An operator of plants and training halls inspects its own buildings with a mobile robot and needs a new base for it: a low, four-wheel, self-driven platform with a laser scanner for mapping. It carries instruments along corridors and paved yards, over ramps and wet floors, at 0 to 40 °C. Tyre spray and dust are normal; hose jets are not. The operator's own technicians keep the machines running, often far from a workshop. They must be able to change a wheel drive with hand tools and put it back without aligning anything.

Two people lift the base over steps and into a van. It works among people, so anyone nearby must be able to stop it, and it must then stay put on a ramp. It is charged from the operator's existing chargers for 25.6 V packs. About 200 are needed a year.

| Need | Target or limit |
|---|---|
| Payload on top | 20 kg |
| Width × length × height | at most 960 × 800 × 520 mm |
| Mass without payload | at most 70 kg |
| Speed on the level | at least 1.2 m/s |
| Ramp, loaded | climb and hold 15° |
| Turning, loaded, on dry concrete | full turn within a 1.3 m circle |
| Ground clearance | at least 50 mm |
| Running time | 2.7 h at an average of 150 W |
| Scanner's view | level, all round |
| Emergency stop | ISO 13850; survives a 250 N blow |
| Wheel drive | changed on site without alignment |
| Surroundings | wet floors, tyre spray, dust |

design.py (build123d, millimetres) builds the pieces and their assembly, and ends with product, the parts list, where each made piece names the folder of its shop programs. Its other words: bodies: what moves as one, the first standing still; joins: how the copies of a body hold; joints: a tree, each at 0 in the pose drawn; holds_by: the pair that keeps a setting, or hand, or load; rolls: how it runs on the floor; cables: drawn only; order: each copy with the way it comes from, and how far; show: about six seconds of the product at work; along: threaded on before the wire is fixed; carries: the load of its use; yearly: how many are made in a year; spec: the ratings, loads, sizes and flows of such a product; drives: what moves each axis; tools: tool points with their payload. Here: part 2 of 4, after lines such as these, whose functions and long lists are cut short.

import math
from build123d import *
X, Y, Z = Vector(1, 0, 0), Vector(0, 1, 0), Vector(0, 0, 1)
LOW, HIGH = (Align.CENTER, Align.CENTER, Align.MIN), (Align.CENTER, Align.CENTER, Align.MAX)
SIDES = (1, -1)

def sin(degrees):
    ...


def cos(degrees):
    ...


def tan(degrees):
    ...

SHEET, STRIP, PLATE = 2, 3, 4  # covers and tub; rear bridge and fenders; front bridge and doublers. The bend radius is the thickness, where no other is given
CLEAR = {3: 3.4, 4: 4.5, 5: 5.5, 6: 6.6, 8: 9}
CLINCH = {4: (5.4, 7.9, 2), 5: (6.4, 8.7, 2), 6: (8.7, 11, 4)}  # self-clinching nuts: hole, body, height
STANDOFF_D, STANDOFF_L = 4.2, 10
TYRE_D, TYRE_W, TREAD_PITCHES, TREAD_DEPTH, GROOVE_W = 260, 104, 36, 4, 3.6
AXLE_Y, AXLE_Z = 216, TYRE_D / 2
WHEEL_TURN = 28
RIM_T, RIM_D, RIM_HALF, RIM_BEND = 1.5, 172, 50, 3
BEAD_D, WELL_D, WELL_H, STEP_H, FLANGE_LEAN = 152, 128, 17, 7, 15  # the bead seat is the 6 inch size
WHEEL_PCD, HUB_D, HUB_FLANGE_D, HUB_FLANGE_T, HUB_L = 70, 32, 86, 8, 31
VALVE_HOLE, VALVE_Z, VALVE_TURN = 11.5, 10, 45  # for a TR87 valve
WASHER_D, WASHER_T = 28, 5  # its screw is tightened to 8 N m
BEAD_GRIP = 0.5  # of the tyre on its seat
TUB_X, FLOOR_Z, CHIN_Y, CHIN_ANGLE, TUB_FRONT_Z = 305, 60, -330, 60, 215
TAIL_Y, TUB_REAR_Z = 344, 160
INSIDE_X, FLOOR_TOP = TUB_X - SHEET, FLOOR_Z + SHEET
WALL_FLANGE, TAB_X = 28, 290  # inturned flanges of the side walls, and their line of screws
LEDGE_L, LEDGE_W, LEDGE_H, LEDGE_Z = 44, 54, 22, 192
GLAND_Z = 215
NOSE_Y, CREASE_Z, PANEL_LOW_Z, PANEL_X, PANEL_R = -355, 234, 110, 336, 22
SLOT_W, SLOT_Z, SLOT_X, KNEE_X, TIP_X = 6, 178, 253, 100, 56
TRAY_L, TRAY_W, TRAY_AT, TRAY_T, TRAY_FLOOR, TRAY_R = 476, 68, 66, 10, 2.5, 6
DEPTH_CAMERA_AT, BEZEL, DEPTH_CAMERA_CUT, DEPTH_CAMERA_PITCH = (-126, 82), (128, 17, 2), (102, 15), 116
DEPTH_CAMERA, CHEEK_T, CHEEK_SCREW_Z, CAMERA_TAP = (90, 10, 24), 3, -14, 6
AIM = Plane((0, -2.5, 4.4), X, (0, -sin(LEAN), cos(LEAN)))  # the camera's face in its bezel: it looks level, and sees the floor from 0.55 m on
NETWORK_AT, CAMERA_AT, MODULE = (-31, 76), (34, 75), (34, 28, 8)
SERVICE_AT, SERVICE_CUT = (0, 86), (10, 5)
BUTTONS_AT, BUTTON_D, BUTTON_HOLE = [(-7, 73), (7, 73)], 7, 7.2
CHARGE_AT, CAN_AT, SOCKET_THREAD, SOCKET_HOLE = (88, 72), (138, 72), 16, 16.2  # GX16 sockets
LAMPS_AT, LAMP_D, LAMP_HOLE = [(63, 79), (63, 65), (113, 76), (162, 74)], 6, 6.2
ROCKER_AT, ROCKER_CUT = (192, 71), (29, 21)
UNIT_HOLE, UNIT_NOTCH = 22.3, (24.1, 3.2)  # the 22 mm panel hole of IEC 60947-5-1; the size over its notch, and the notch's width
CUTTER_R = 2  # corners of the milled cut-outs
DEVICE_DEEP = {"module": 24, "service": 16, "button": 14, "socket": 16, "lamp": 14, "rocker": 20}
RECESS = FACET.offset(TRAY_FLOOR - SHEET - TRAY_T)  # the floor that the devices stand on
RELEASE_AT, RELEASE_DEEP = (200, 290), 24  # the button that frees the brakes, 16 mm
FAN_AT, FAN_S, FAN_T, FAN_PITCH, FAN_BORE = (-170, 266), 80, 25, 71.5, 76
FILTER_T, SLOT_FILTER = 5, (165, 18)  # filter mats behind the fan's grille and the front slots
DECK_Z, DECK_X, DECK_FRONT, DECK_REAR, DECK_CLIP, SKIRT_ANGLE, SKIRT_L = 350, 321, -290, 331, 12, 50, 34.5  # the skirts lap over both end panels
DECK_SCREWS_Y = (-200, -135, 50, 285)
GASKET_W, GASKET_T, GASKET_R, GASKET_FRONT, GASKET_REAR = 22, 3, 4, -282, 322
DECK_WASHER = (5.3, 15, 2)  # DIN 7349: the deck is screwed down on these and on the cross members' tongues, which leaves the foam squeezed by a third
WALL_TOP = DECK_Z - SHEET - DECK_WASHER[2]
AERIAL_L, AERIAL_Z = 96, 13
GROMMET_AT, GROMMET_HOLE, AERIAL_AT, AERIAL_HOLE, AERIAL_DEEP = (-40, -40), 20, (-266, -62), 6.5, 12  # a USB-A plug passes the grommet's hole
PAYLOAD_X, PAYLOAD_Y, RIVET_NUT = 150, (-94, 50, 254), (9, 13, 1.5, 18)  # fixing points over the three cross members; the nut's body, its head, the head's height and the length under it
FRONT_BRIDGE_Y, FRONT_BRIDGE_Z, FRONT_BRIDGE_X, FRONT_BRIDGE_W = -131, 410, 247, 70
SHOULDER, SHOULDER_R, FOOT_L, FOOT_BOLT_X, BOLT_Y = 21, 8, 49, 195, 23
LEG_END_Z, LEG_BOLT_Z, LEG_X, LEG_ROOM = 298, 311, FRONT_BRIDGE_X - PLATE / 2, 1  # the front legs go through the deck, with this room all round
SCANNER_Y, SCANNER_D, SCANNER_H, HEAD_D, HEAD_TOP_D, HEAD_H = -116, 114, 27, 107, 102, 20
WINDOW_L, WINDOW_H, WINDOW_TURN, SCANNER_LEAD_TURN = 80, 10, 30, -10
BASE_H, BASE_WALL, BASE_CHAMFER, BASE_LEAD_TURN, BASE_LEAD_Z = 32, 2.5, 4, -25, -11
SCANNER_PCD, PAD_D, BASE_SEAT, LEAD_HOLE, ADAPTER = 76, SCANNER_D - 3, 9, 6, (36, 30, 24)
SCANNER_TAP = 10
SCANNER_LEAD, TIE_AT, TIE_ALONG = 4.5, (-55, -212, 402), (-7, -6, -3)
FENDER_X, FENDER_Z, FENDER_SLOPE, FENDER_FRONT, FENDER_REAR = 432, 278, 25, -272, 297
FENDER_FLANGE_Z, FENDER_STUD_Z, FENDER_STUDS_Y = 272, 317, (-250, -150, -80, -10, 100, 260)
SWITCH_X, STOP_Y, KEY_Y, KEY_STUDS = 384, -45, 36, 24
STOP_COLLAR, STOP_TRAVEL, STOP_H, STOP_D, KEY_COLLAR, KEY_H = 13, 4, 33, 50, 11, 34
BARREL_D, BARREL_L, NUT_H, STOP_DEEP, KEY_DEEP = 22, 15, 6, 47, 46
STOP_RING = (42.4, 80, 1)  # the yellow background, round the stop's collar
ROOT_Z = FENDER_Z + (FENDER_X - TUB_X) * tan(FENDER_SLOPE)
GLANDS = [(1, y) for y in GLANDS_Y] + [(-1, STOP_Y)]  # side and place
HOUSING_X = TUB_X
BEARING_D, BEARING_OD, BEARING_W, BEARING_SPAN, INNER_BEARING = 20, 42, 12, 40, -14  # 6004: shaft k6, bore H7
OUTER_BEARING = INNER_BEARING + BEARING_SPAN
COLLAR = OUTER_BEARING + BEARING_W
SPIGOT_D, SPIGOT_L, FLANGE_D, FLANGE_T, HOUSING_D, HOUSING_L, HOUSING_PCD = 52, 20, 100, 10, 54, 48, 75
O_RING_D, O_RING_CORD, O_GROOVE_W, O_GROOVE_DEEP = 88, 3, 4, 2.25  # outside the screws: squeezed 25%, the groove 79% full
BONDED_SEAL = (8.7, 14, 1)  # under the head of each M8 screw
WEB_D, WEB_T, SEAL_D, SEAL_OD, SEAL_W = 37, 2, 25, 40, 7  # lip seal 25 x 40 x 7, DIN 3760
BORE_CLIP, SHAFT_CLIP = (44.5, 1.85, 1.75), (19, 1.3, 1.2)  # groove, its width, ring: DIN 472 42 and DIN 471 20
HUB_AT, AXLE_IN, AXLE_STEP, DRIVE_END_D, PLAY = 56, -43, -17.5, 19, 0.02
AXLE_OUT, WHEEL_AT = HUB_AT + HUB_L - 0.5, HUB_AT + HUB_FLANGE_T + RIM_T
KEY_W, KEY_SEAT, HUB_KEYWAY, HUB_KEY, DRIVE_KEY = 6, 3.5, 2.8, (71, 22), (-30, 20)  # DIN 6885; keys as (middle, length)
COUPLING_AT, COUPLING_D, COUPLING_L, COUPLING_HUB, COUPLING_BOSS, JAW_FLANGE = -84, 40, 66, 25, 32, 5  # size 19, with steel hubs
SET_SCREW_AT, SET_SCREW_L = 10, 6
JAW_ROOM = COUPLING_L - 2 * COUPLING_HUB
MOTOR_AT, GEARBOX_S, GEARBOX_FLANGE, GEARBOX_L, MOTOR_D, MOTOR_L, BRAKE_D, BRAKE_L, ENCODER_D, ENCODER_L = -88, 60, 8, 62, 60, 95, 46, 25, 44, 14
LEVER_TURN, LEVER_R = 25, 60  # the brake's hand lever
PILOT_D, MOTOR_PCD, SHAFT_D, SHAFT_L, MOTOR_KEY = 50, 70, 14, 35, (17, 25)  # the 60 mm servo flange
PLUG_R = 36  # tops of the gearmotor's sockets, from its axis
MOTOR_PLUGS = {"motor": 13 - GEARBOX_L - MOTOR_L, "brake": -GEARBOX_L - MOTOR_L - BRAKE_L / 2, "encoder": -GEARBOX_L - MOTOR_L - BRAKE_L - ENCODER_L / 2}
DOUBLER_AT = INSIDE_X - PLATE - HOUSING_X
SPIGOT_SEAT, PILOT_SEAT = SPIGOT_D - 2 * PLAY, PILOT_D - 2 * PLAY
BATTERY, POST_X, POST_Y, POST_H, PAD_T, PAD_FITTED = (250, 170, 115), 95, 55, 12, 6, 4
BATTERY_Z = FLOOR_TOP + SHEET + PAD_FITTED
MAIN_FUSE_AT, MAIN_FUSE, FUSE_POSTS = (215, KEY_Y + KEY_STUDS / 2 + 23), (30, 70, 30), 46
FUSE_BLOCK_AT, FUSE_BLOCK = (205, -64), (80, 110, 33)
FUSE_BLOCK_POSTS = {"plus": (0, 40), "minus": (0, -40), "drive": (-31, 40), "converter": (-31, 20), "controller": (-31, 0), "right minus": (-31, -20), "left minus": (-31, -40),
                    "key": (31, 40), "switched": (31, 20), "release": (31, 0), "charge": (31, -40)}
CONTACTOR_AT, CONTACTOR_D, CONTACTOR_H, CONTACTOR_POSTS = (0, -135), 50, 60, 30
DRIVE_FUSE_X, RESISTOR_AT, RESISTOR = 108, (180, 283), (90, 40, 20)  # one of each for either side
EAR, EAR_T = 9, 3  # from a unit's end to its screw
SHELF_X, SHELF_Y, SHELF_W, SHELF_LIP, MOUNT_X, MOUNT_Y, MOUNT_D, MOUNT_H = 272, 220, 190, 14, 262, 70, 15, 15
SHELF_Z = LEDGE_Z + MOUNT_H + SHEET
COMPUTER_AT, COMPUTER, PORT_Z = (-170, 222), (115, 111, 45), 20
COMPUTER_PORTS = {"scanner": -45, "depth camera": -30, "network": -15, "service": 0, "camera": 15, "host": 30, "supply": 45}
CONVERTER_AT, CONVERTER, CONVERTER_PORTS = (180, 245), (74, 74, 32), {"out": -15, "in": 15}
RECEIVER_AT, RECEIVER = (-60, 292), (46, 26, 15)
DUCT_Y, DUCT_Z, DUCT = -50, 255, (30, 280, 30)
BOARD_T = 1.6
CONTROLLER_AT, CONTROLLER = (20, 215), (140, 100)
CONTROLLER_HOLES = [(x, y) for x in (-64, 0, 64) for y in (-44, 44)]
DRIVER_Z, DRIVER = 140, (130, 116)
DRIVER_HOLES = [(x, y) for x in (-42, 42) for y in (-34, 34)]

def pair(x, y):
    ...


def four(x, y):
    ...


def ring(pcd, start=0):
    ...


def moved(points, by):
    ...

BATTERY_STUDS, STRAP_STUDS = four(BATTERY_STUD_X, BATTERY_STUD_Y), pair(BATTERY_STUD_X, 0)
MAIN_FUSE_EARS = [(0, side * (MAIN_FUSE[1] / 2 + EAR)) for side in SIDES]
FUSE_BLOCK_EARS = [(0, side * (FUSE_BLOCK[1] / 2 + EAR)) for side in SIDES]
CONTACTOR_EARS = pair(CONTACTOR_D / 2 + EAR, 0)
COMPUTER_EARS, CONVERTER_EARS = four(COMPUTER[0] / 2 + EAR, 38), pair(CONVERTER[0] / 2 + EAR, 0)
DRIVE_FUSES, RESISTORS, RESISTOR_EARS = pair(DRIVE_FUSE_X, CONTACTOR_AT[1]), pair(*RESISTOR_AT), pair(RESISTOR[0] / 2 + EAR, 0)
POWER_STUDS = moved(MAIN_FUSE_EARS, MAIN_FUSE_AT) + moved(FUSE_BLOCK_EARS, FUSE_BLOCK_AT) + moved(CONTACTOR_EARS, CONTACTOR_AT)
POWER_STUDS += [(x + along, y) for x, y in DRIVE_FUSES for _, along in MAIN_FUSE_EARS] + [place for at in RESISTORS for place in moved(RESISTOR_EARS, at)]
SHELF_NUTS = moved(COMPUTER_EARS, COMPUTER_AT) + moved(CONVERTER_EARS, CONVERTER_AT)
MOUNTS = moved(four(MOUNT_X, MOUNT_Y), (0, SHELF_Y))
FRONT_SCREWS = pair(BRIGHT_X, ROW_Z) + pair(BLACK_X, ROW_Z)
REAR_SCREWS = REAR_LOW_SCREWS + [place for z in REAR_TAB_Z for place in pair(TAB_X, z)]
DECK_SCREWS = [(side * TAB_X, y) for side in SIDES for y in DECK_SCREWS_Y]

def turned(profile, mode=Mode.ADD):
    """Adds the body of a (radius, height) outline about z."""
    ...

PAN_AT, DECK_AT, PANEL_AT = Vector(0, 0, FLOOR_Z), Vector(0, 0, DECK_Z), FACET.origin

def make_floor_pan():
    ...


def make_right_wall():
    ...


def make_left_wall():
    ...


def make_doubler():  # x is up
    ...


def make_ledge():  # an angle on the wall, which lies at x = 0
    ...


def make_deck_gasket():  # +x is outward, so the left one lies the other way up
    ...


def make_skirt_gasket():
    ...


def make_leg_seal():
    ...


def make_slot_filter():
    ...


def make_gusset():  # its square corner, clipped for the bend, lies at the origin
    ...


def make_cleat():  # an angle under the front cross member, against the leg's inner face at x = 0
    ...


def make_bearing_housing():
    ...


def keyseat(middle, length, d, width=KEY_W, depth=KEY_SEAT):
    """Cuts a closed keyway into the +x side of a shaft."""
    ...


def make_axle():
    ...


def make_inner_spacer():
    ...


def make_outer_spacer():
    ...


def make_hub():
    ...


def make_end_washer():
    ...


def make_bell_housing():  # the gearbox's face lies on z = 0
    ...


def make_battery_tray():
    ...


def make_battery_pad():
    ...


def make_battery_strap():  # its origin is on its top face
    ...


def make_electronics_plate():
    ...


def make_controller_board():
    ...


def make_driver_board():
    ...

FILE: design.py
# ---------------------------------------------------------------- bought: wheel and drive
def rim_line(inside):
    """The section of a rim half, on the tyre's side or the dish's, from the pilot hole to the flange's edge."""
    t = RIM_T * inside
    well, bead, step = WELL_D / 2 - t, BEAD_D / 2 - t, math.degrees(math.atan2(STEP_H, (BEAD_D - WELL_D) / 2))
    rise = t * (1 / cos(step) - tan(step))
    tip = Vector(RIM_D / 2, RIM_HALF - RIM_T * cos(FLANGE_LEAN)) + Vector(-sin(FLANGE_LEAN), cos(FLANGE_LEAN)) * t
    corners = [(HUB_D / 2 + 0.15, t), (well, t), (well, WELL_H + rise), (bead, WELL_H + STEP_H + rise), (bead, tip.Y - (tip.X - bead) * tan(FLANGE_LEAN)), tip]
    with BuildSketch(mode=Mode.PRIVATE) as flat:
        Polygon(*corners, (RIM_D, tip.Y), (RIM_D, -10), (corners[0][0], -10), align=None)
        for k, corner in enumerate(corners[1:-1]):
            fillet(flat.vertices().sort_by_distance(Vector(corner))[0], RIM_BEND + RIM_T * (k % 2 == inside))
    return Wire([e for e in flat.edges() if e.center().Y > -1 and max(v.X for v in e.vertices()) < RIM_D - 1 and min(v.Y for v in e.vertices()) > -1])


def rim_half(valve):
    lines = rim_line(0), rim_line(1)
    ends = [sorted((line @ 0, line @ 1), key=lambda p: p.X) for line in lines]
    section = Face(Wire([*lines[0].edges(), *lines[1].edges(), *(Edge.make_line(a, b) for a, b in zip(*ends))]))
    with BuildPart() as rim:
        revolve(Plane.XZ * section, Axis.Z)
        with PolarLocations(WHEEL_PCD / 2, 4):
            Cylinder(CLEAR[8] / 2, RIM_T, align=LOW, mode=Mode.SUBTRACT)
        if valve:
            with Locations(Rot(0, 0, VALVE_TURN) * Location((WELL_D / 2, 0, VALVE_Z), (0, 90, 0))):
                Cylinder(VALVE_HOLE / 2, 4 * RIM_T, mode=Mode.SUBTRACT)
    return rim.part


def make_outer_rim():
    return rim_half(True)


def make_inner_rim():
    return rim_half(False)


def tyre_section(under):
    """Half of the tyre's outside from the rim's flange to the crown, or of what lies so far under the tread."""
    r, w = TYRE_D / 2, TYRE_W / 2
    return [ThreePointArc((RIM_D / 2 + 2, w - 2.5), (101, w), (114, w - 2)), ThreePointArc((114, w - 2), (120 - under * 0.5, w - 5 - under * 0.5), (r - 5.5 - under, w - 11 - under * 0.3)),
            ThreePointArc((r - 5.5 - under, w - 11 - under * 0.3), (r - 1.3 - under, 20), (r - under, 0))]


def tyre_room(gap=0):
    """The inside of the tyre and the rim's well, which the tube fills."""
    with BuildSketch(Plane.XZ, mode=Mode.PRIVATE) as room:
        half = [(WELL_D / 2 + 0.3, WELL_H - 2), (BEAD_D / 2 + 1, WELL_H + STEP_H - 1), (BEAD_D / 2 + 4, 36), (100, 47), (117, 41), (TYRE_D / 2 - 8, 14)]
        Polygon(*[(r, -z) for r, z in half], *half[::-1], align=None)
        fillet([v for v in room.vertices() if v.X > BEAD_D / 2 + 2], 14)
        if gap:
            offset(amount=-gap)
    return room.sketch


def make_tyre():
    r, flange_z = TYRE_D / 2, RIM_HALF - RIM_T * cos(FLANGE_LEAN)
    bead = [(RIM_D / 2 + 2, TYRE_W / 2 - 2.5), (RIM_D / 2 + 0.2, flange_z - 0.1), (BEAD_D / 2 + 2.5, flange_z - 2.1), (BEAD_D / 2 - BEAD_GRIP, flange_z - 5), (BEAD_D / 2 - BEAD_GRIP, 0)]
    bodies = []
    for under in (0, TREAD_DEPTH):
        with BuildPart() as carcass:
            with BuildSketch(Plane.XZ):
                with BuildLine():
                    add(tyre_section(under))
                    Polyline(*bead, (r - under, 0))
                make_face()
                mirror(about=Plane.XZ)
            revolve(axis=Axis.Z)
        bodies.append(carcass.part)
    with BuildPart() as groove:  # a wavy cut from a hook beside the centre rib out over the shoulder
        with BuildSketch(Plane.YZ.offset(r - 20)):
            with BuildLine():
                for y in (-GROOVE_W / 2, GROOVE_W / 2):
                    ThreePointArc((y + 3, 7), (y - 2, 13), (y, 21))
                    ThreePointArc((y, 21), (y + 2, 29), (y - 1, 37))
                    Line((y - 1, 37), (y - 1, TYRE_W / 2))
                Polyline((3 - GROOVE_W / 2, 7), (6, 5.5), (3 + GROOVE_W / 2, 7))
                Line((-1 - GROOVE_W / 2, TYRE_W / 2), (GROOVE_W / 2 - 1, TYRE_W / 2))
            make_face()
        extrude(amount=21)
        add(bodies[1], mode=Mode.SUBTRACT)
    with BuildPart() as tyre:
        add(bodies[0])
        revolve(tyre_room(), Axis.Z, mode=Mode.SUBTRACT)
        Cylinder(BEAD_D / 2 + 2, 2 * (WELL_H + STEP_H + 4), mode=Mode.SUBTRACT)  # open between the beads
        with BuildSketch(Plane.XZ):  # rings on the side walls
            with Locations(*[(at, side * z) for at, z in ((93, TYRE_W / 2 - 1.2), (110, TYRE_W / 2 - 1.1)) for side in SIDES]):
                Circle(0.9)
        revolve(axis=Axis.Z)
        with Locations(*[Rot(0, 0, (k + turn / 360) * 360 / TREAD_PITCHES) * Rot(turn, 0, 0) for k in range(TREAD_PITCHES) for turn in (0, 180)]):
            add(groove.part, mode=Mode.SUBTRACT)
    return tyre.part


def make_inner_tube():
    stem = WELL_D / 2 - 13
    with BuildPart() as tube:
        revolve(tyre_room(0.2), Axis.Z)
        with Locations(Rot(0, 0, VALVE_TURN)):
            with Locations(Location((stem, 0, VALVE_Z), (0, 90, 0))):
                Cylinder(VALVE_HOLE / 2 - 0.25, 14.5, align=LOW)
            with Locations((stem, 0, VALVE_Z - 4)):
                Cylinder(4, 22, align=LOW)  # the bent valve and its cap
        revolve(tyre_room(1.4), Axis.Z, mode=Mode.SUBTRACT)
    return tube.part


def make_hub_cap():  # stretches over the knurled head of the end screw
    with BuildPart() as cap:
        turned([(6.2, 0), (10.5, 0), (10.5, 2), (9, 3), (8.5, 9), (6.5, 11), (6, 16), (4, 16), (4, 15), (0, 15), (0, 8.5), (6.2, 8.5)])
    return cap.part


def make_gearbox():  # its face lies on z = 0
    with BuildPart() as box:
        with BuildSketch():
            RectangleRounded(GEARBOX_S, GEARBOX_S, 4)
            with PolarLocations(MOTOR_PCD / 2, 4, 45):
                Circle(CLEAR[5] / 2, mode=Mode.SUBTRACT)
        extrude(amount=-GEARBOX_FLANGE)
        Cylinder(GEARBOX_S / 2 - 0.5, GEARBOX_L, align=HIGH)
        Cylinder(PILOT_SEAT / 2, 3, align=LOW)
        chamfer(box.edges().group_by(Axis.Z)[-1], 0.5)
        Cylinder(SHAFT_D / 2 + 1.55, 40, mode=Mode.SUBTRACT)
    return box.part


def motor_section(start, length, d, plug, size):
    """One drum of the gearmotor, with its keyed socket on top."""
    with BuildPart() as drum:
        with Locations((0, 0, -start)):
            Cylinder(d / 2, length, align=HIGH)
        chamfer(drum.edges().filter_by(GeomType.CIRCLE), 1)
        with Locations(Location((PLUG_R, 0, MOTOR_PLUGS[plug]), (0, 90, 0))):
            Box(*size, PLUG_R - d / 2 + 3, align=HIGH)
            Box(size[0] - 2, size[1] - 2, 1, align=HIGH, mode=Mode.SUBTRACT)
    return drum.part


def make_motor():
    return motor_section(GEARBOX_L, MOTOR_L, MOTOR_D, "motor", (12, 18))


def make_brake():
    with BuildPart() as brake:
        add(motor_section(GEARBOX_L + MOTOR_L, BRAKE_L, BRAKE_D, "brake", (8, 10)))
        with BuildSketch(Plane.XY.offset(-GEARBOX_L - MOTOR_L - 2).rotated((0, 0, LEVER_TURN))):  # the hand lever latches the brake open; it has no joint
            SlotOverall(LEVER_R, 8, align=(Align.MIN, Align.CENTER))
        extrude(amount=-3)
    return brake.part


def make_encoder():
    return motor_section(GEARBOX_L + MOTOR_L + BRAKE_L, ENCODER_L, ENCODER_D, "encoder", (8, 14))


def make_output_shaft():
    with BuildPart() as shaft:
        turned([(0, -20), (SHAFT_D / 2 + 1.5, -20), (SHAFT_D / 2 + 1.5, COUPLING_AT - MOTOR_AT), (SHAFT_D / 2, COUPLING_AT - MOTOR_AT), (SHAFT_D / 2, SHAFT_L - 0.5), (SHAFT_D / 2 - 0.5, SHAFT_L), (0, SHAFT_L)])
        keyseat(*MOTOR_KEY, SHAFT_D, 5, 3)
    return shaft.part


def coupling_hub(bore, key, keyway, turn):
    """One half of the jaw coupling: its back lies on z = 0, its keyway and set screw at +x."""
    with BuildPart() as hub:
        Cylinder(COUPLING_BOSS / 2, COUPLING_HUB, align=LOW)
        chamfer(hub.edges().group_by(Axis.Z)[0], 0.8)
        with Locations((0, 0, COUPLING_HUB)):
            Cylinder(COUPLING_D / 2, JAW_FLANGE, align=HIGH)
        for k in range(3):
            with BuildSketch(Plane.XZ.rotated((0, 0, turn + 120 * k - 18))):
                with Locations((COUPLING_D / 2, COUPLING_HUB)):
                    Rectangle(8.5, JAW_ROOM - 1.5, align=(Align.MAX, Align.MIN))
            revolve(axis=Axis.Z, revolution_arc=36)
        Cylinder(bore / 2, COUPLING_HUB, align=LOW, mode=Mode.SUBTRACT)
        Box(bore / 2 + keyway, key, COUPLING_HUB, align=(Align.MIN, Align.CENTER, Align.MIN), mode=Mode.SUBTRACT)
        with Locations(Location((0, 0, SET_SCREW_AT), (0, 90, 0))):
            Cylinder(2.5, COUPLING_D, align=LOW, mode=Mode.SUBTRACT)
    return hub.part


def make_motor_half():
    return coupling_hub(SHAFT_D, 5, 2.3, 0)


def make_axle_half():
    return coupling_hub(DRIVE_END_D, KEY_W, HUB_KEYWAY, 60)


def make_spider():
    with BuildPart() as spider:
        Cylinder(COUPLING_D / 2 - 8.6, JAW_ROOM, align=LOW)
        for k in range(6):
            with BuildSketch(Plane.XZ.rotated((0, 0, 60 * k + 18))):
                with Locations((COUPLING_D / 2 - 0.3, 0)):
                    Rectangle(10, JAW_ROOM, align=(Align.MAX, Align.MIN))
            revolve(axis=Axis.Z, revolution_arc=24)
        Cylinder(9, JAW_ROOM, align=LOW, mode=Mode.SUBTRACT)
    return spider.part


def make_ring(bore, outside, width):
    with BuildPart() as part:
        Cylinder(outside / 2, width, align=LOW)
        Cylinder(bore / 2, width, align=LOW, mode=Mode.SUBTRACT)
    return part.part


def make_o_ring():
    with BuildPart() as o_ring:
        Torus((O_RING_D + O_RING_CORD) / 2, O_RING_CORD / 2)
    return o_ring.part


def make_lip_seal():  # the air side lies on z = 0
    r, h, w = SEAL_D / 2, (SEAL_OD - SEAL_D) / 2, SEAL_W
    case = [(0.93, 0), (1, 0.1), (1, 0.9), (0.93, 1), (0.76, 1), (0.72, 0.95), (0.72, 0.28)]
    lips = [(0.3, 0.28), (0.25, 0.42), (0.3, 0.56), (0.36, 0.8), (0.3, 0.95), (0.23, 0.95), (0, 0.72), (0.2, 0.28), (0, 0.1), (0, 0.04), (0.22, 0)]
    with BuildPart() as seal:
        turned([(r + a * h, b * w) for a, b in case] + [(r + a * w, b * w) for a, b in lips])
    return seal.part


def make_shaft_circlip():
    inner = SHAFT_CLIP[0] / 2
    with BuildPart() as clip:
        with BuildSketch():
            with Locations((0, 0.5)):
                Circle(inner + 2.1)
            with Locations(*pair(3.8, -inner - 0.8)):
                Circle(2.3)
                Circle(1, mode=Mode.SUBTRACT)
            Circle(inner, mode=Mode.SUBTRACT)
            Rectangle(3.6, 2 * inner, align=(Align.CENTER, Align.MAX), mode=Mode.SUBTRACT)
        extrude(amount=SHAFT_CLIP[2])
    return clip.part


def make_bore_circlip():
    outer = BORE_CLIP[0] / 2
    with BuildPart() as clip:
        with BuildSketch():
            Circle(outer)
            with Locations((0, -0.8)):
                Circle(outer - 3.3, mode=Mode.SUBTRACT)
            with Locations(*pair(6.2, 4.2 - outer)):
                Circle(2.8)
                Circle(1.25, mode=Mode.SUBTRACT)
            Rectangle(7.1, 2 * outer, align=(Align.CENTER, Align.MAX), mode=Mode.SUBTRACT)
        extrude(amount=BORE_CLIP[2])
    return clip.part


def make_key(width, length):
    with BuildPart() as key:
        with BuildSketch():
            SlotOverall(length, width)
        extrude(amount=width)
        chamfer(key.edges().group_by(Axis.Z)[0] + key.edges().group_by(Axis.Z)[-1], 0.3)
    return key.part


# ---------------------------------------------------------------- bought: scanner, switches, panel devices
def make_scanner_body():
    with BuildPart() as body:
        Cylinder(SCANNER_D / 2, SCANNER_H, align=LOW)
        chamfer(body.edges().group_by(Axis.Z)[-1], 2.5)
        Cylinder(10, SCANNER_H + 8, align=LOW)  # spindle
        with PolarLocations(SCANNER_PCD / 2, 4, 45):
            Cylinder(2, SCANNER_TAP, align=LOW, mode=Mode.SUBTRACT)
        with BuildSketch(Plane.XZ.rotated((0, 0, SCANNER_LEAD_TURN)).offset(SCANNER_D / 2 - 2)):  # the lead's boss
            with Locations((0, 9)):
                Circle(7)
        extrude(amount=4.5, taper=20)
    return body.part


def make_scanner_cap():  # its window looks along -y
    with BuildPart() as cap:
        Cone(HEAD_D / 2, HEAD_TOP_D / 2, HEAD_H, align=LOW)
        fillet(cap.edges().group_by(Axis.Z)[-1], 3)
        with BuildPart() as bead:
            with BuildSketch(Plane.XZ.offset(20)):
                with Locations((0, HEAD_H / 2 - 1)):
                    SlotOverall(WINDOW_L + 3, WINDOW_H + 3)
            extrude(amount=HEAD_D / 2)
            Cone(HEAD_D / 2 + 0.8, HEAD_TOP_D / 2 + 0.8, HEAD_H, align=LOW, mode=Mode.INTERSECT)
        Cylinder(HEAD_TOP_D / 2 - 2, HEAD_H - 2, align=LOW, mode=Mode.SUBTRACT)
        with BuildSketch(Plane.XZ.offset(20)):
            with Locations((0, HEAD_H / 2 - 1)):
                SlotOverall(WINDOW_L, WINDOW_H)
        extrude(amount=HEAD_D / 2, mode=Mode.SUBTRACT)
        with Locations((0, 0, HEAD_H)):
            Cylinder(14, 0.4, align=HIGH, mode=Mode.SUBTRACT)
    return cap.part


def make_scanner_optics():
    with BuildPart() as core:
        Cylinder(HEAD_TOP_D / 2 - 5, HEAD_H - 2, align=LOW)
        Cylinder(10.05, 7.5, align=LOW, mode=Mode.SUBTRACT)
        with BuildSketch(Plane.XZ.offset(HEAD_TOP_D / 2 - 16)):  # the laser's and the receiver's barrels
            with Locations(*pair(20, HEAD_H / 2 - 1)):
                Circle(4)
        extrude(amount=12, mode=Mode.SUBTRACT)
    return core.part


def make_scanner_adapter():
    with BuildPart() as adapter:
        with BuildSketch():
            RectangleRounded(*ADAPTER[:2], 3)
        extrude(amount=ADAPTER[2])
    return adapter.part


def barrel():
    """The threaded barrel of a 22 mm unit, with the groove that its contact block snaps into."""
    r = BARREL_D / 2
    return [(0, -BARREL_L), (r - 1, -BARREL_L), (r, 2 - BARREL_L), (r, 3 - BARREL_L), (r - 0.5, 3 - BARREL_L), (r - 0.5, 5 - BARREL_L), (r, 5 - BARREL_L), (r, 0)]


def lug():
    """Adds the lug that lies in the notch of the panel hole."""
    Box(UNIT_NOTCH[0] - UNIT_HOLE / 2 - 0.4, UNIT_NOTCH[1] - 0.4, 2, align=(Align.MIN, Align.CENTER, Align.MAX))


def carrier():
    """Adds the collar of a contact block."""
    r = BARREL_D / 2
    turned([(r + 0.05, -BARREL_L), (r + 1.3, -BARREL_L), (r + 1.3, 4.8 - BARREL_L), (r + 0.05, 4.8 - BARREL_L), (r - 0.45, 3.6 - BARREL_L), (r - 0.45, 3 - BARREL_L), (r + 0.05, 3 - BARREL_L)])


def make_stop_body():
    with BuildPart() as body:
        turned(barrel() + [(21, 0), (21, 3.5), (19.5, 5), (18, 5), (18, STOP_COLLAR), (15.1, STOP_COLLAR), (15.1, 3), (0, 3)])
        lug()
    return body.part


def make_stop_head():
    low = STOP_COLLAR + STOP_TRAVEL
    with BuildPart() as head:
        turned([(0, 3 + STOP_TRAVEL), (15, 3 + STOP_TRAVEL), (15, low), (19.5, low), (21.5, low + 8), (STOP_D / 2, STOP_H - 3), (STOP_D / 2, STOP_H), (STOP_D / 2 - 4, STOP_H), (STOP_D / 2 - 7, STOP_H - 0.8), (0, STOP_H - 0.8)])
        fillet(head.edges().filter_by(GeomType.CIRCLE).group_by(SortBy.RADIUS)[-1], 1.4)
    return head.part


def make_stop_contacts():
    with BuildPart() as contacts:
        with Locations((0, 0, -BARREL_L)):
            Box(30, 30, 6, align=HIGH)
            with GridLocations(10, 0, 2, 1):
                Box(9.7, 38, STOP_DEEP - BARREL_L, align=HIGH)
        carrier()
    return contacts.part


def make_key_body():
    with BuildPart() as body:
        turned(barrel() + [(18, 0), (18, 2.5), (14, 4), (13, KEY_COLLAR), (5.05, KEY_COLLAR), (5.05, 1), (0, 1)])
        lug()
    return body.part


def key_wing():
    return [(-14, KEY_COLLAR + 0.5), (14, KEY_COLLAR + 0.5), (14, KEY_COLLAR + 7), (21, KEY_H - 4), (8, KEY_H), (-19, KEY_H - 9)]


def make_key_grip():
    with BuildPart() as grip:
        with BuildSketch(Plane.YZ):
            Polygon(*key_wing(), align=None)
        extrude(amount=6, both=True)
        fillet(grip.edges().filter_by(Axis.X), 2)
        with Locations((0, 0, 1)):
            Cylinder(5, KEY_COLLAR, align=LOW)
        add(make_key_blade(), mode=Mode.SUBTRACT)
    return grip.part


def make_key_blade():  # the bright back of the key
    with BuildPart() as blade:
        with BuildSketch(Plane.YZ) as flat:
            Polygon((-20, KEY_H - 14), (8, KEY_H - 5), (14, KEY_H - 7), (14, KEY_H - 1), (8, KEY_H + 0.8), (-20, KEY_H - 8.5), align=None)
            fillet(flat.vertices(), 1)
        extrude(amount=2.5, both=True)
    return blade.part


def make_key_contacts():
    with BuildPart() as contacts:
        with Locations((0, 0, -BARREL_L)):
            Box(30, 30, 6, align=HIGH)
            Box(9.7, 38, KEY_DEEP - BARREL_L, align=HIGH)
        carrier()
    return contacts.part


def make_panel_nut(bore, across, height):
    with BuildPart() as nut:
        with BuildSketch():
            RegularPolygon(across / 2, 6, major_radius=False)
            Circle(bore / 2, mode=Mode.SUBTRACT)
        extrude(amount=height)
    return nut.part


def make_depth_camera():  # its face lies on z = 0
    with BuildPart() as camera:
        with BuildSketch():
            RectangleRounded(*DEPTH_CAMERA[:2], 1)
        extrude(amount=-DEPTH_CAMERA[2])
        with Locations(*[(x, 0) for x in (-40, -24, 22, 40)]):  # lenses
            Cylinder(3.5, 1, align=HIGH, mode=Mode.SUBTRACT)
        with Locations(*[Location((side * DEPTH_CAMERA[0] / 2, 0, CHEEK_SCREW_Z), (0, side * 90, 0)) for side in SIDES]):  # M3
            Cylinder(1.5, CAMERA_TAP, align=HIGH, mode=Mode.SUBTRACT)
    return camera.part


def module():
    """Adds a rectangular head on a 22 mm threaded barrel."""
    with BuildSketch() as flat:
        RectangleRounded(*MODULE[:2], 3)
    extrude(flat.sketch, amount=MODULE[2], taper=8)
    with BuildSketch() as thread:
        Circle(BARREL_D / 2)
    extrude(thread.sketch, amount=-DEVICE_DEEP["module"])


def make_network_socket():
    with BuildPart() as socket:
        module()
        with Locations((2, 0, MODULE[2])):  # the RJ45 mouth and its latch notch
            Box(12, 9, 7, align=HIGH, mode=Mode.SUBTRACT)
            with Locations((0, -5)):
                Box(5, 4, 7, align=HIGH, mode=Mode.SUBTRACT)
        with Locations((-11, 8, MODULE[2]), (11, -8, MODULE[2])):
            Cylinder(1.6, 1, align=HIGH, mode=Mode.SUBTRACT)
    return socket.part


def make_colour_camera():
    with BuildPart() as camera:
        module()
        with Locations((0, 0, MODULE[2])):
            Cylinder(5.5, 3, align=HIGH, mode=Mode.SUBTRACT)
            with Locations(*pair(12, 0)):
                Box(2.5, 12, 1, align=HIGH, mode=Mode.SUBTRACT)
    return camera.part


def make_camera_lens():
    with BuildPart() as lens:
        turned([(0, 0), (5.5, 0), (5.5, 4), (4, 4), (3.5, 3), (0, 3.6)])
    return lens.part


def snap_in(cut, rim, deep):
    """Adds a rectangular body with a rim in front of the panel and a barb at each end behind it."""
    with BuildSketch() as flat:
        RectangleRounded(cut[0] + 2 * rim, cut[1] + 2 * rim, 2)
    extrude(flat.sketch, amount=2)
    with BuildSketch() as body:
        RectangleRounded(cut[0] - 0.2, cut[1] - 0.2, CUTTER_R)
    extrude(body.sketch, amount=-deep)
    with BuildSketch(Plane.XZ) as barbs:
        Polygon((-cut[0] / 2 - 0.5, -TRAY_FLOOR), (-cut[0] / 2 + 0.2, -9), (cut[0] / 2 - 0.2, -9), (cut[0] / 2 + 0.5, -TRAY_FLOOR), align=None)
    extrude(barbs.sketch, amount=cut[1] / 5, both=True)


def make_service_port():
    with BuildPart() as port:
        snap_in(SERVICE_CUT, 1.5, DEVICE_DEEP["service"])
        with BuildSketch(Plane.XY.offset(2)):
            SlotOverall(8.4, 2.6)  # USB-C
        extrude(amount=-6, mode=Mode.SUBTRACT)
    return port.part


def make_rocker_housing():
    with BuildPart() as housing:
        snap_in(ROCKER_CUT, 2, DEVICE_DEEP["rocker"])
        with Locations((0, 0, 2)):
            Box(ROCKER_CUT[0] - 4, ROCKER_CUT[1] - 4, 6, align=HIGH, mode=Mode.SUBTRACT)
    return housing.part


def make_rocker():
    half = ROCKER_CUT[0] / 2 - 2.2
    with BuildPart() as rocker:
        with BuildSketch(Plane.XZ):
            Polygon((-half, -4), (half, -4), (half, 3), (2, 4.5), (-half, 9), align=None)
        extrude(amount=ROCKER_CUT[1] / 2 - 2.2, both=True)
        fillet(rocker.edges().filter_by(lambda e: e.center().Z > 2.9), 0.8)
    return rocker.part


def make_pilot(d, deep):
    """A lamp or a button on a threaded barrel."""
    with BuildPart() as part:
        turned([(0, -deep), (d / 2 - 0.4, -deep), (d / 2, 1 - deep), (d / 2, 0), (d / 2 + 1, 0), (d / 2 + 1, 1.2), (d / 2 - 0.5, 1.5), (d / 2 - 0.5, 4), (0, 4)])
        fillet(part.edges().group_by(Axis.Z)[-1], 1.2)
    return part.part


def make_round_socket(contacts):
    with BuildPart() as socket:
        turned([(0, -DEVICE_DEEP["socket"]), (SOCKET_THREAD / 2, -DEVICE_DEEP["socket"]), (SOCKET_THREAD / 2, 0), (9.5, 0), (9.5, 2), (8, 2), (8, 8), (6.3, 8), (6.3, 1), (0, 1)])
        with Locations((0, 5.2, 1)):  # the key
            Box(2, 2, 7, align=(Align.CENTER, Align.MIN, Align.MIN))
        with Locations((0, 0, 1)):
            with PolarLocations(3.6, contacts, 90 + 180 / contacts):
                Cylinder(0.9, 7, align=HIGH, mode=Mode.SUBTRACT)
    return socket.part


def make_socket_cap():
    with BuildPart() as cap:
        turned([(9.9, 0), (12.5, 0), (12.5, 3), (11, 4), (10.5, 10), (7.5, 11), (7, 14), (4.5, 14), (4, 12.5), (0, 12.5), (0, 8), (7.75, 8), (7.75, 2), (9.9, 2)])
    return cap.part


def make_grommet():  # slit to its middle, so that it goes round a lead that has its plugs; the slit is closed
    r, lip = GROMMET_HOLE / 2, GROMMET_HOLE / 2 + 3
    with BuildPart() as grommet:
        turned([(2, -SHEET - 2), (r, -SHEET - 2), (r + 1, -SHEET), (r, -SHEET), (r, 0), (lip, 0), (lip - 1, 1.5), (4, 2.5), (2, 2.5)])
    return grommet.part


def make_cable_tie():  # drawn shut round two strands of the scanner's lead, which run along z
    with BuildPart() as tie:
        with BuildSketch():
            SlotOverall(2 * SCANNER_LEAD + 2, SCANNER_LEAD + 2)
            with Locations((0, SCANNER_LEAD / 2)):
                RectangleRounded(4.5, 4, 0.5, align=(Align.CENTER, Align.MIN))
            SlotOverall(2 * SCANNER_LEAD, SCANNER_LEAD, mode=Mode.SUBTRACT)
        extrude(amount=1.25, both=True)
    return tie.part


def make_aerial():  # folded back along the deck
    with BuildPart() as aerial:
        Cylinder(5.5, AERIAL_Z + 5, align=LOW)
        Cylinder(3, AERIAL_DEEP, align=HIGH)
        with Locations(Location((0, 0, AERIAL_Z), (-90, 0, 0))):
            Cone(4.8, 4, AERIAL_L, align=LOW)
            with Locations((0, 0, AERIAL_L - 3)):
                Sphere(5.2)
    return aerial.part


# ---------------------------------------------------------------- bought: supply and electronics
def cased(size, ears=(), corner=4):
    """Adds a unit's case and the ears that its screws go through."""
    with BuildSketch() as flat:
        RectangleRounded(*size[:2], corner)
    extrude(flat.sketch, amount=size[2])
    for x, y in ears:
        along = abs(x) > size[0] / 2
        with BuildSketch() as ear:
            with Locations((x, y)):
                RectangleRounded(*((2 * EAR + 4, 16) if along else (16, 2 * EAR + 4)), 2)
                Circle(CLEAR[4] / 2, mode=Mode.SUBTRACT)
        extrude(ear.sketch, amount=EAR_T)


def make_battery():
    with BuildPart() as battery:
        cased(BATTERY, corner=8)
        chamfer(battery.edges().group_by(Axis.Z)[-1], 3)
        with Locations(*[(POST_X, side * POST_Y, BATTERY[2]) for side in SIDES]):
            Cylinder(11, POST_H / 2, align=LOW)
            Cylinder(6, POST_H, align=LOW)
    return battery.part


def make_main_fuse():
    with BuildPart() as holder:
        cased((*MAIN_FUSE[:2], MAIN_FUSE[2] - 8), MAIN_FUSE_EARS)
        with Locations(*[(0, side * FUSE_POSTS / 2) for side in SIDES]):
            Cylinder(5, MAIN_FUSE[2], align=LOW)
        Box(12, 26, MAIN_FUSE[2] - 2, align=LOW)
    return holder.part

def make_fuse_block():
    with BuildPart() as block:
        cased((*FUSE_BLOCK[:2], FUSE_BLOCK[2] - 8), FUSE_BLOCK_EARS)
        with Locations(*FUSE_BLOCK_POSTS.values()):
            Cylinder(4.5, FUSE_BLOCK[2], align=LOW)
        Box(46, 58, FUSE_BLOCK[2] + 4, align=LOW)  # the cover over the blade fuses
    return block.part


def make_contactor():
    with BuildPart() as contactor:
        cased((CONTACTOR_D, CONTACTOR_D, CONTACTOR_H - 10), CONTACTOR_EARS, 16)
        with Locations(*pair(CONTACTOR_POSTS / 2, 0)):
            Cylinder(5, CONTACTOR_H, align=LOW)
        with Locations((0, -19)):
            Box(10, 6, CONTACTOR_H - 4, align=LOW)  # the coil's socket
    return contactor.part


def make_brake_resistor():
    with BuildPart() as resistor:
        cased(RESISTOR, RESISTOR_EARS, 2)
        with Locations((0, 0, RESISTOR[2])):
            with GridLocations(0, 6, 1, 6):
                Box(RESISTOR[0], 3, 3, align=HIGH, mode=Mode.SUBTRACT)
    return resistor.part


def finned(size, ears, sockets):
    with BuildPart() as unit:
        cased(size, ears)
        with Locations((0, 0, size[2])):
            with GridLocations(8, 0, int(size[0] / 8) - 1, 1):
                Box(4.5, size[1], 6, align=HIGH, mode=Mode.SUBTRACT)
        with Locations(*[(x, -size[1] / 2, PORT_Z) for x in sockets.values()]):
            Box(12, 4, 8)
    return unit.part


def make_computer():
    return finned(COMPUTER, COMPUTER_EARS, COMPUTER_PORTS)


def make_converter():
    return finned(CONVERTER, CONVERTER_EARS, CONVERTER_PORTS)


def make_receiver():
    with BuildPart() as receiver:
        cased(RECEIVER, corner=3)
    return receiver.part


def make_duct():  # its back lies on x = 0
    with BuildPart() as duct:
        Box(*DUCT, align=(Align.MAX, Align.CENTER, Align.MIN))
        with Locations((-DUCT[0] / 2, 0, 1.5)):
            Box(DUCT[0] - 3, DUCT[1], DUCT[2], align=LOW, mode=Mode.SUBTRACT)
        with Locations((-DUCT[0], 0, 10)):
            with GridLocations(0, 20, 1, 13):
                Box(4, 8, DUCT[2], align=LOW, mode=Mode.SUBTRACT)
    return duct.part


def make_fan_filter():
    with BuildPart() as mat:
        with BuildSketch():
            RectangleRounded(FAN_S, FAN_S, 3.5)
            with Locations(*four(FAN_PITCH / 2, FAN_PITCH / 2)):
                Circle(CLEAR[4] / 2, mode=Mode.SUBTRACT)
        extrude(amount=FILTER_T)
    return mat.part


def make_fan_frame():  # blows toward -z
    with BuildPart() as frame:
        with BuildSketch():
            RectangleRounded(FAN_S, FAN_S, 3.5)
            Circle(FAN_BORE / 2, mode=Mode.SUBTRACT)
            with Locations(*four(FAN_PITCH / 2, FAN_PITCH / 2)):
                Circle(CLEAR[4] / 2, mode=Mode.SUBTRACT)
        extrude(amount=FAN_T)
        Cylinder(17.5, 3, align=LOW)
        for turn in (0, 90):
            Box(FAN_BORE + 1, 4, 3, rotation=(0, 0, turn), align=LOW)
    return frame.part


def make_fan_rotor():
    with BuildPart() as rotor:
        with Locations((0, 0, 3)):
            Cylinder(17.5, FAN_T - 4, align=LOW)
        with PolarLocations(25.5, 7):
            with Locations(Location((0, 0, FAN_T / 2 + 1), (50, 0, 0))):
                Box(22, 21, 1.2)
    return rotor.part


def make_gland():
    with BuildPart() as gland:
        add(make_panel_nut(6.5, 15, 3.5))
        turned([(3.25, -8), (6, -8), (6, 5.5), (8.4, 5.5), (8.4, 16), (7.95, 17.1), (6, 22), (3.25, 22)])
    return gland.part


def make_mount_stud():
    with BuildPart() as plate:
        turned([(0, -10), (1.6, -10), (2, -9.5), (2, 0), (MOUNT_D / 2 - 0.3, 0), (MOUNT_D / 2 - 0.3, 1.5), (0, 1.5)])
    return plate.part


def make_mount_rubber():
    with BuildPart() as rubber:
        turned([(0, 1.5), (MOUNT_D / 2, 1.5), (MOUNT_D / 2, MOUNT_H - 1.5), (3.5, MOUNT_H - 1.5), (3.5, MOUNT_H - 7), (0, MOUNT_H - 7)])
    return rubber.part


def make_mount_nut():
    with BuildPart() as plate:
        turned([(0, MOUNT_H - 7), (3.5, MOUNT_H - 7), (3.5, MOUNT_H - 1.5), (MOUNT_D / 2 - 0.3, MOUNT_H - 1.5), (MOUNT_D / 2 - 0.3, MOUNT_H), (2, MOUNT_H), (2, MOUNT_H - 6), (0, MOUNT_H - 6)])
    return plate.part


# ---------------------------------------------------------------- bought: fasteners
def make_screw(standard, d, length):
    head, high = {"ISO4762": {4: (7, 4), 5: (8.5, 5), 6: (10, 6), 8: (13, 8)}, "ISO7380": {3: (5.7, 1.65), 4: (7.6, 2.2), 5: (9.5, 2.75), 6: (10.5, 3.3)}}[standard][d]
    key = {"ISO4762": {4: 3, 5: 4, 6: 5, 8: 6}, "ISO7380": {3: 2, 4: 2.5, 5: 3, 6: 4}}[standard][d]
    with BuildPart() as screw:
        with BuildSketch(Plane.XZ):
            with BuildLine():
                if standard == "ISO7380":
                    RadiusArc((head / 2, 0.15 * high), (0.2 * head, high), -0.55 * head)
                    Polyline((0.2 * head, high), (0, high), (0, -length), (0.4 * d, -length), (d / 2, 0.1 * d - length), (d / 2, 0), (head / 2, 0), (head / 2, 0.15 * high))
                else:
                    Polyline((0.45 * head, high), (0, high), (0, -length), (0.4 * d, -length), (d / 2, 0.1 * d - length), (d / 2, 0), (head / 2, 0), (head / 2, 0.9 * high), close=True)
            make_face()
        revolve(axis=Axis.Z)
        with BuildSketch(Plane.XY.offset(high)):
            RegularPolygon(key / 2, 6, major_radius=False)
        extrude(amount=-0.55 * high, mode=Mode.SUBTRACT)
    return screw.part


def make_set_screw():
    with BuildPart() as screw:
        turned([(0, 0), (2.5, 0), (2.5, 0.6 - SET_SCREW_L), (1.9, -SET_SCREW_L), (0, -SET_SCREW_L)])
        with BuildSketch():
            RegularPolygon(1.25, 6, major_radius=False)
        extrude(amount=-2.3, mode=Mode.SUBTRACT)
    return screw.part


def make_lock_nut(d):
    across, hexagon, high = {3: (5.5, 2.4, 4), 4: (7, 3.2, 5), 6: (10, 5.2, 7)}[d]
    with BuildPart() as nut:
        add(make_panel_nut(d, across, hexagon))
        Cylinder(0.47 * across, high, align=LOW)
        Cylinder(d / 2, high, align=LOW, mode=Mode.SUBTRACT)
    return nut.part


FLANGE_NUTS = {4: (7, 4.6, 10), 5: (8, 5, 11.8), 6: (10, 6, 14.2)}  # across flats, height, flange


def make_flange_nut(d):
    across, high, rim = FLANGE_NUTS[d]
    with BuildPart() as nut:
        add(make_panel_nut(d, across, high))
        turned([(d / 2, 0), (rim / 2, 0), (rim / 2, 0.2 * d), (across / 2 - 0.1, 0.375 * d), (d / 2, 0.375 * d)])
    return nut.part


def make_clinch_nut(d):
    hole, body, high = CLINCH[d]
    with BuildPart() as nut:
        turned([(d / 2, -0.9), (hole / 2, -0.9), (hole / 2, 0), (body / 2, 0), (body / 2, high), (d / 2, high)])
    return nut.part


def make_payload_nut():  # its head lies on the deck; drawn without the bulge that setting it raises under the cross member
    body, head, high, deep = RIVET_NUT
    with BuildPart() as nut:
        turned([(0, -deep), (body / 2, -deep), (body / 2, 0), (head / 2, 0), (head / 2, high), (3, high), (3, 3 - deep), (0, 3 - deep)])
    return nut.part


def make_stud(d, length):
    with BuildPart() as stud:
        turned([(0, 0), (d / 2, 0), (d / 2, length - 0.12 * d), (0.39 * d, length), (0, length)])
    return stud.part


def make_weld_stud(d, length):
    r = d / 2
    with BuildPart() as stud:
        turned([(0, 0), (r + 0.75, 0), (r + 0.75, 0.75), (r + 0.5, 1), (r - 0.2, 1), (r - 0.2, 2), (r, 2), (r, length - 0.4), (r - 0.4, length), (0, length)])
    return stud.part


# ---------------------------------------------------------------- places
CORNERS = {"right front": (1, -1), "right rear": (1, 1), "left front": (-1, -1), "left rear": (-1, 1)}
FLIP = Rot(180, 0, 0)
SLOPE = Vector(sin(FENDER_SLOPE), 0, cos(FENDER_SLOPE))
STOP, KEY = (Plane((SWITCH_X, y, ROOT_Z - (SWITCH_X - TUB_X) * tan(FENDER_SLOPE)), Y.cross(SLOPE), SLOPE) for y in (STOP_Y, KEY_Y))
LEFT_SLOPE = Vector(-SLOPE.X, 0, SLOPE.Z)
LEFT_STOP = Plane((-SWITCH_X, STOP_Y, STOP.origin.Z), LEFT_SLOPE.cross(Y), LEFT_SLOPE)
STOPS = (STOP, LEFT_STOP)
SCANNER_AT = Vector(0, SCANNER_Y, FRONT_BRIDGE_Z)
HEAD_AT, ADAPTER_AT = SCANNER_AT + Z * (SCANNER_H + 0.5), SCANNER_AT + Z * (BASE_WALL - PLATE - BASE_H)
CONTROLLER_Z = SHELF_Z - SHEET + STANDOFF_L
DRIVERS = {side: Plane((side * (TUB_X - STANDOFF_L), 0, DRIVER_Z), -side * Y, -side * X) for side in SIDES}
FAN = Plane((FAN_AT[0], TAIL_Y - FILTER_T - FAN_T, FAN_AT[1]), X, Y)  # it blows in, through its filter
RELEASE = Plane((RELEASE_AT[0], TAIL_Y + SHEET, RELEASE_AT[1]), -X, Y)
CAMERA_FACE = Plane(RECESS.location * Location(DEPTH_CAMERA_AT) * AIM.location)
SKIRTS = [Plane((0, y + end * (SKIRT_L * cos(SKIRT_ANGLE) - SHEET * sin(SKIRT_ANGLE)), DECK_Z - SKIRT_L * sin(SKIRT_ANGLE) - SHEET * cos(SKIRT_ANGLE)), end * X, (0, -end * sin(SKIRT_ANGLE), -cos(SKIRT_ANGLE)))
          for end, y in ((-1, DECK_FRONT), (1, DECK_REAR))]  # their undersides, from the drip edge up
TIE = Plane(TIE_AT, Vector(TIE_ALONG).cross(Z).cross(Vector(TIE_ALONG)), TIE_ALONG)
MOTOR_SET_SCREW = Location((SHAFT_D / 2 + 2 + SET_SCREW_L, 0, COUPLING_AT + SET_SCREW_AT), (0, 90, 0))
AXLE_SET_SCREW = Location((DRIVE_END_D / 2 - KEY_SEAT + KEY_W + SET_SCREW_L, 0, COUPLING_AT + COUPLING_L - SET_SCREW_AT), (0, 90, 0))


def facing(point, way):
    return Plane(point, z_dir=way).location


def level(places, z, way=Z):
    """Places in plan, at one height."""
    return [facing((x, y, z), way) for x, y in places]


def upright(places, y, way):
    """Places on the front or the rear."""
    return [facing((x, y, z), way) for x, z in places]


def on_walls(places, x, way):
    """Places on both sides; way is 1 for outward."""
    return [facing((side * x, y, z), side * way * X) for side in SIDES for y, z in places]


def on(face, places, z=0, turn=Rot()):
    return [face.location * Pos(x, y, z) * turn for x, y in places]


def corners(z=0, turn=Rot(), places=((0, 0),), spin=0):
    """The same places at each drive corner, z along the axle."""
    return [p for side, end in CORNERS.values() for p in on(Plane(Plane((side * HOUSING_X, end * AXLE_Y, AXLE_Z), Z, side * X).location * Rot(0, 0, spin)), places, z, turn)]


def wheels(z=0, turn=Rot(), places=((0, 0),)):
    return corners(z, turn, places, WHEEL_TURN)


def in_keyseat(d, depth, middle):
    return [p * Plane((d / 2 - depth, 0, middle), Z, X).location for p in wheels()]


if __name__ == "__main__":
    doubler, ledge, gusset, deck_gasket, driver_board = make_doubler(), make_ledge(), make_gusset(), make_deck_gasket(), make_driver_board()
    housing, o_ring, axle, inner_spacer, outer_spacer = make_bearing_housing(), make_o_ring(), make_axle(), make_inner_spacer(), make_outer_spacer()
    hub, end_washer, outer_rim, inner_rim, bell, bonded_seal = make_hub(), make_end_washer(), make_outer_rim(), make_inner_rim(), make_bell_housing(), make_ring(*BONDED_SEAL)
    cleat, leg_seal, skirt_gasket, fuse_holder, resistor = make_cleat(), make_leg_seal(), make_skirt_gasket(), make_main_fuse(), make_brake_resistor()
    tyre, tube, hub_cap, seal, shaft_circlip, bore_circlip = make_tyre(), make_inner_tube(), make_hub_cap(), make_lip_seal(), make_shaft_circlip(), make_bore_circlip()
    inner_ring, outer_ring, standoff, deck_washer = make_ring(BEARING_D, 27, BEARING_W), make_ring(27.6, BEARING_OD, BEARING_W), make_ring(3, STANDOFF_D, STANDOFF_L), make_ring(*DECK_WASHER)
    gearbox, motor, brake, encoder, output_shaft = make_gearbox(), make_motor(), make_brake(), make_encoder(), make_output_shaft()
    motor_half, axle_half, spider, set_screw = make_motor_half(), make_axle_half(), make_spider(), make_set_screw()
    hub_key, drive_key, motor_key = make_key(KEY_W, HUB_KEY[1]), make_key(KEY_W, DRIVE_KEY[1]), make_key(5, MOTOR_KEY[1])
    stop_ring, stop_body, stop_head, stop_contacts = make_ring(*STOP_RING), make_stop_body(), make_stop_head(), make_stop_contacts()
    slot_filter, payload_nut = make_slot_filter(), make_payload_nut()
    mount_stud, mount_rubber, mount_nut, duct, gland, gland_nut = make_mount_stud(), make_mount_rubber(), make_mount_nut(), make_duct(), make_gland(), make_panel_nut(12, 15, 4)
    lamp, button, socket_cap = make_pilot(LAMP_D, DEVICE_DEEP["lamp"]), make_pilot(BUTTON_D, DEVICE_DEEP["button"]), make_socket_cap()
    unit_nut, socket_nut, button_nut, thin_nut = make_panel_nut(BARREL_D, 27, NUT_H), make_panel_nut(SOCKET_THREAD, 19, 3), make_panel_nut(BUTTON_D, 10, 3), make_panel_nut(6, 10, 3)
    clinch, lock, flange_nut = {d: make_clinch_nut(d) for d in CLINCH}, {d: make_lock_nut(d) for d in (3, 4, 6)}, {d: make_flange_nut(d) for d in FLANGE_NUTS}
    stud, weld_stud = {size: make_stud(*size) for size in ((4, 12), (6, 16))}, {size: make_weld_stud(*size) for size in ((4, 12), (4, 20), (5, 12))}
    cap = {size: make_screw("ISO4762", *size) for size in ((4, 20), (4, 40), (5, 16), (8, 12), (8, 20), (8, 30))}
    dome = {size: make_screw("ISO7380", *size) for size in ((3, 6), (3, 8), (3, 10), (4, 6), (4, 8), (5, 8), (5, 10), (6, 12))}
    fender_holes, leg_holes = [(y, FENDER_STUD_Z) for y in FENDER_STUDS_Y], moved([(-BOLT_Y, 0), (BOLT_Y, 0)], (FRONT_BRIDGE_Y, LEG_BOLT_Z))
    camera_holes, controller_holes = moved(pair(DEPTH_CAMERA_PITCH / 2, 0), DEPTH_CAMERA_AT), moved(CONTROLLER_HOLES, CONTROLLER_AT)

    assembly = Compound(children=[
        Location(PAN_AT) * make_floor_pan(),  # Floor pan-1
        Location((TUB_X, 0, 0)) * make_right_wall(),  # Right wall-1
        Location((-TUB_X, 0, 0)) * make_left_wall(),  # Left wall-1
        *[p * doubler for p in corners(DOUBLER_AT)],  # Doubler
        *[Location((side * INSIDE_X, SHELF_Y + y, LEDGE_Z), (0, 0, 90 - 90 * side)) * ledge for side in SIDES for y in (-MOUNT_Y, MOUNT_Y)],  # Ledge
        *[Plane((side * TAB_X, 0, WALL_TOP + GASKET_T * (side < 0)), side * X, side * Z).location * deck_gasket for side in SIDES],  # Deck gasket
        *[p * deck_washer for p in level(pair(TAB_X, DECK_SCREWS_Y[0]), WALL_TOP)],  # Deck washer
        *[p * clinch[5] for p in level(DECK_SCREWS, WALL_TOP - SHEET, -Z)],  # Deck nut
        *[p * clinch[5] for p in upright(FRONT_SCREWS, NOSE_Y + 2 * SHEET, Y)],  # Front nut
        *[p * clinch[5] for p in upright(REAR_SCREWS, TAIL_Y - SHEET, -Y)],  # Rear nut
        *[p * clinch[4] for p in level(MOUNTS, LEDGE_Z - SHEET, -Z)],  # Ledge nut
        *[p * stud[6, 16] for p in level(BATTERY_STUDS + STRAP_STUDS, FLOOR_Z)],  # Battery stud
        *[p * stud[4, 12] for p in level(POWER_STUDS, FLOOR_Z)],  # Floor stud
        *[p * standoff for side in SIDES for p in on(DRIVERS[side], DRIVER_HOLES, -STANDOFF_L)],  # Wall standoff
        *[facing((side * TUB_X, y, GLAND_Z), side * X) * gland for side, y in GLANDS],  # Gland
        *[facing((side * INSIDE_X, y, GLAND_Z), -side * X) * gland_nut for side, y in GLANDS],  # Gland nut
        *[Plane((side * (SLOT_X + KNEE_X) / 2, NOSE_Y + 2 * SHEET, SLOT_Z), X, Y).location * slot_filter for side in SIDES],  # Slot filter

        *[p * housing for p in corners()],  # Bearing housing
        *[p * o_ring for p in corners(O_GROOVE_DEEP / 2)],  # O-ring
        *[p * bonded_seal for p in corners(FLANGE_T, places=ring(HOUSING_PCD, 45))],  # Bonded seal
        *[p * cap[8, 30] for p in corners(FLANGE_T + BONDED_SEAL[2], places=ring(HOUSING_PCD, 45))],  # Housing screw
        *[p * seal for p in corners(COLLAR + WEB_T + SEAL_W, FLIP)],  # Lip seal
        *[p * outer_ring for z in (OUTER_BEARING, INNER_BEARING) for p in corners(z)],  # Bearing outer ring
        *[p * inner_ring for z in (OUTER_BEARING, INNER_BEARING) for p in corners(z)],  # Bearing inner ring
        *[p * outer_spacer for p in corners(INNER_BEARING + BEARING_W)],  # Outer spacer
        *[p * inner_spacer for p in corners(INNER_BEARING + BEARING_W)],  # Inner spacer
        *[p * bore_circlip for p in corners(INNER_BEARING - BORE_CLIP[2])],  # Bore circlip
        *[p * shaft_circlip for p in wheels(INNER_BEARING - SHAFT_CLIP[2])],  # Shaft circlip
        *[p * axle for p in wheels()],  # Axle
        *[p * hub_key for p in in_keyseat(BEARING_D, KEY_SEAT, HUB_KEY[0])],  # Hub key
        *[p * drive_key for p in in_keyseat(DRIVE_END_D, KEY_SEAT, DRIVE_KEY[0])],  # Axle key

        *[p * bell for p in corners(MOTOR_AT)],  # Bell housing
        *[p * gearbox for p in corners(MOTOR_AT)],  # Gearbox
        *[p * motor for p in corners(MOTOR_AT)],  # Motor
        *[p * brake for p in corners(MOTOR_AT)],  # Brake
        *[p * encoder for p in corners(MOTOR_AT)],  # Encoder
        *[p * output_shaft for p in wheels(MOTOR_AT)],  # Gearmotor shaft
        *[p * cap[5, 16] for p in corners(MOTOR_AT - GEARBOX_FLANGE, FLIP, ring(MOTOR_PCD, 45))],  # Motor screw
        *[p * motor_key for p in in_keyseat(SHAFT_D, 3, MOTOR_AT + MOTOR_KEY[0])],  # Motor key
        *[p * motor_half for p in wheels(COUPLING_AT)],  # Coupling motor half
        *[p * spider for p in wheels(COUPLING_AT + COUPLING_HUB)],  # Coupling spider
        *[p * axle_half for p in wheels(COUPLING_AT + COUPLING_L, FLIP)],  # Coupling axle half
        *[p * place * set_screw for place in (MOTOR_SET_SCREW, AXLE_SET_SCREW) for p in wheels()],  # Set screw

        *[p * hub for p in wheels(HUB_AT)],  # Hub
        *[p * inner_rim for p in wheels(WHEEL_AT, FLIP)],  # Inner rim
        *[p * outer_rim for p in wheels(WHEEL_AT)],  # Outer rim
        *[p * tyre for p in wheels(WHEEL_AT)],  # Tyre
        *[p * tube for p in wheels(WHEEL_AT)],  # Inner tube
        *[p * cap[8, 12] for p in wheels(WHEEL_AT + RIM_T, places=ring(WHEEL_PCD))],  # Wheel screw
        *[p * end_washer for p in wheels(HUB_AT + HUB_L)],  # End washer
        *[p * cap[8, 20] for p in wheels(HUB_AT + HUB_L + WASHER_T)],  # End screw
        *[p * hub_cap for p in wheels(HUB_AT + HUB_L + WASHER_T)],  # Hub cap

        Location((0, 0, FLOOR_TOP)) * make_battery_tray(),  # Battery tray-1
        Location((0, 0, FLOOR_TOP + SHEET)) * make_battery_pad(),  # Battery pad-1
        Location((0, 0, BATTERY_Z)) * make_battery(),  # Battery-1
        Location((0, 0, BATTERY_Z + BATTERY[2] + SHEET)) * make_battery_strap(),  # Battery strap-1
        *[p * lock[6] for p in level(BATTERY_STUDS, FLOOR_TOP + SHEET) + level(STRAP_STUDS, FLOOR_TOP + 2 * SHEET)],  # Battery nut
        Location((*MAIN_FUSE_AT, FLOOR_TOP)) * fuse_holder,  # Main fuse-1
        *[Location((x, y, FLOOR_TOP), (0, 0, 90)) * fuse_holder for x, y in DRIVE_FUSES],  # Drive fuse
        *[Location((x, y, FLOOR_TOP)) * resistor for x, y in RESISTORS],  # Brake resistor
        Location((*FUSE_BLOCK_AT, FLOOR_TOP)) * make_fuse_block(),  # Fuse block-1
        Location((*CONTACTOR_AT, FLOOR_TOP)) * make_contactor(),  # Contactor-1
        *[p * lock[4] for p in level(POWER_STUDS, FLOOR_TOP + EAR_T)],  # Floor nut
        *[DRIVERS[side].location * driver_board for side in SIDES],  # Driver board
        *[p * dome[3, 6] for side in SIDES for p in on(DRIVERS[side], DRIVER_HOLES, BOARD_T)],  # Driver screw
        *[Location((side * INSIDE_X, DUCT_Y, DUCT_Z), (0, 0, 90 - 90 * side)) * duct for side in SIDES],  # Wiring duct

        *[p * mount_stud for p in level(MOUNTS, LEDGE_Z)],  # Mount stud
        *[p * mount_rubber for p in level(MOUNTS, LEDGE_Z)],  # Mount rubber
        *[p * mount_nut for p in level(MOUNTS, LEDGE_Z)],  # Mount nut
        *[p * dome[4, 6] for p in level(MOUNTS, SHELF_Z)],  # Mount screw
        Location((0, SHELF_Y, SHELF_Z)) * make_electronics_plate(),  # Electronics plate-1
        *[p * clinch[4] for p in level(SHELF_NUTS, SHELF_Z - SHEET, -Z)],  # Plate nut
        *[p * standoff for p in level(controller_holes, SHELF_Z - SHEET)],  # Plate standoff
        Location((*CONTROLLER_AT, CONTROLLER_Z)) * make_controller_board(),  # Controller board-1
        *[p * dome[3, 6] for p in level(controller_holes, CONTROLLER_Z + BOARD_T)],  # Controller screw
        Location((*COMPUTER_AT, SHELF_Z)) * make_computer(),  # Computer-1
        Location((*CONVERTER_AT, SHELF_Z)) * make_converter(),  # Converter-1
        Location((*RECEIVER_AT, SHELF_Z)) * make_receiver(),  # Receiver-1
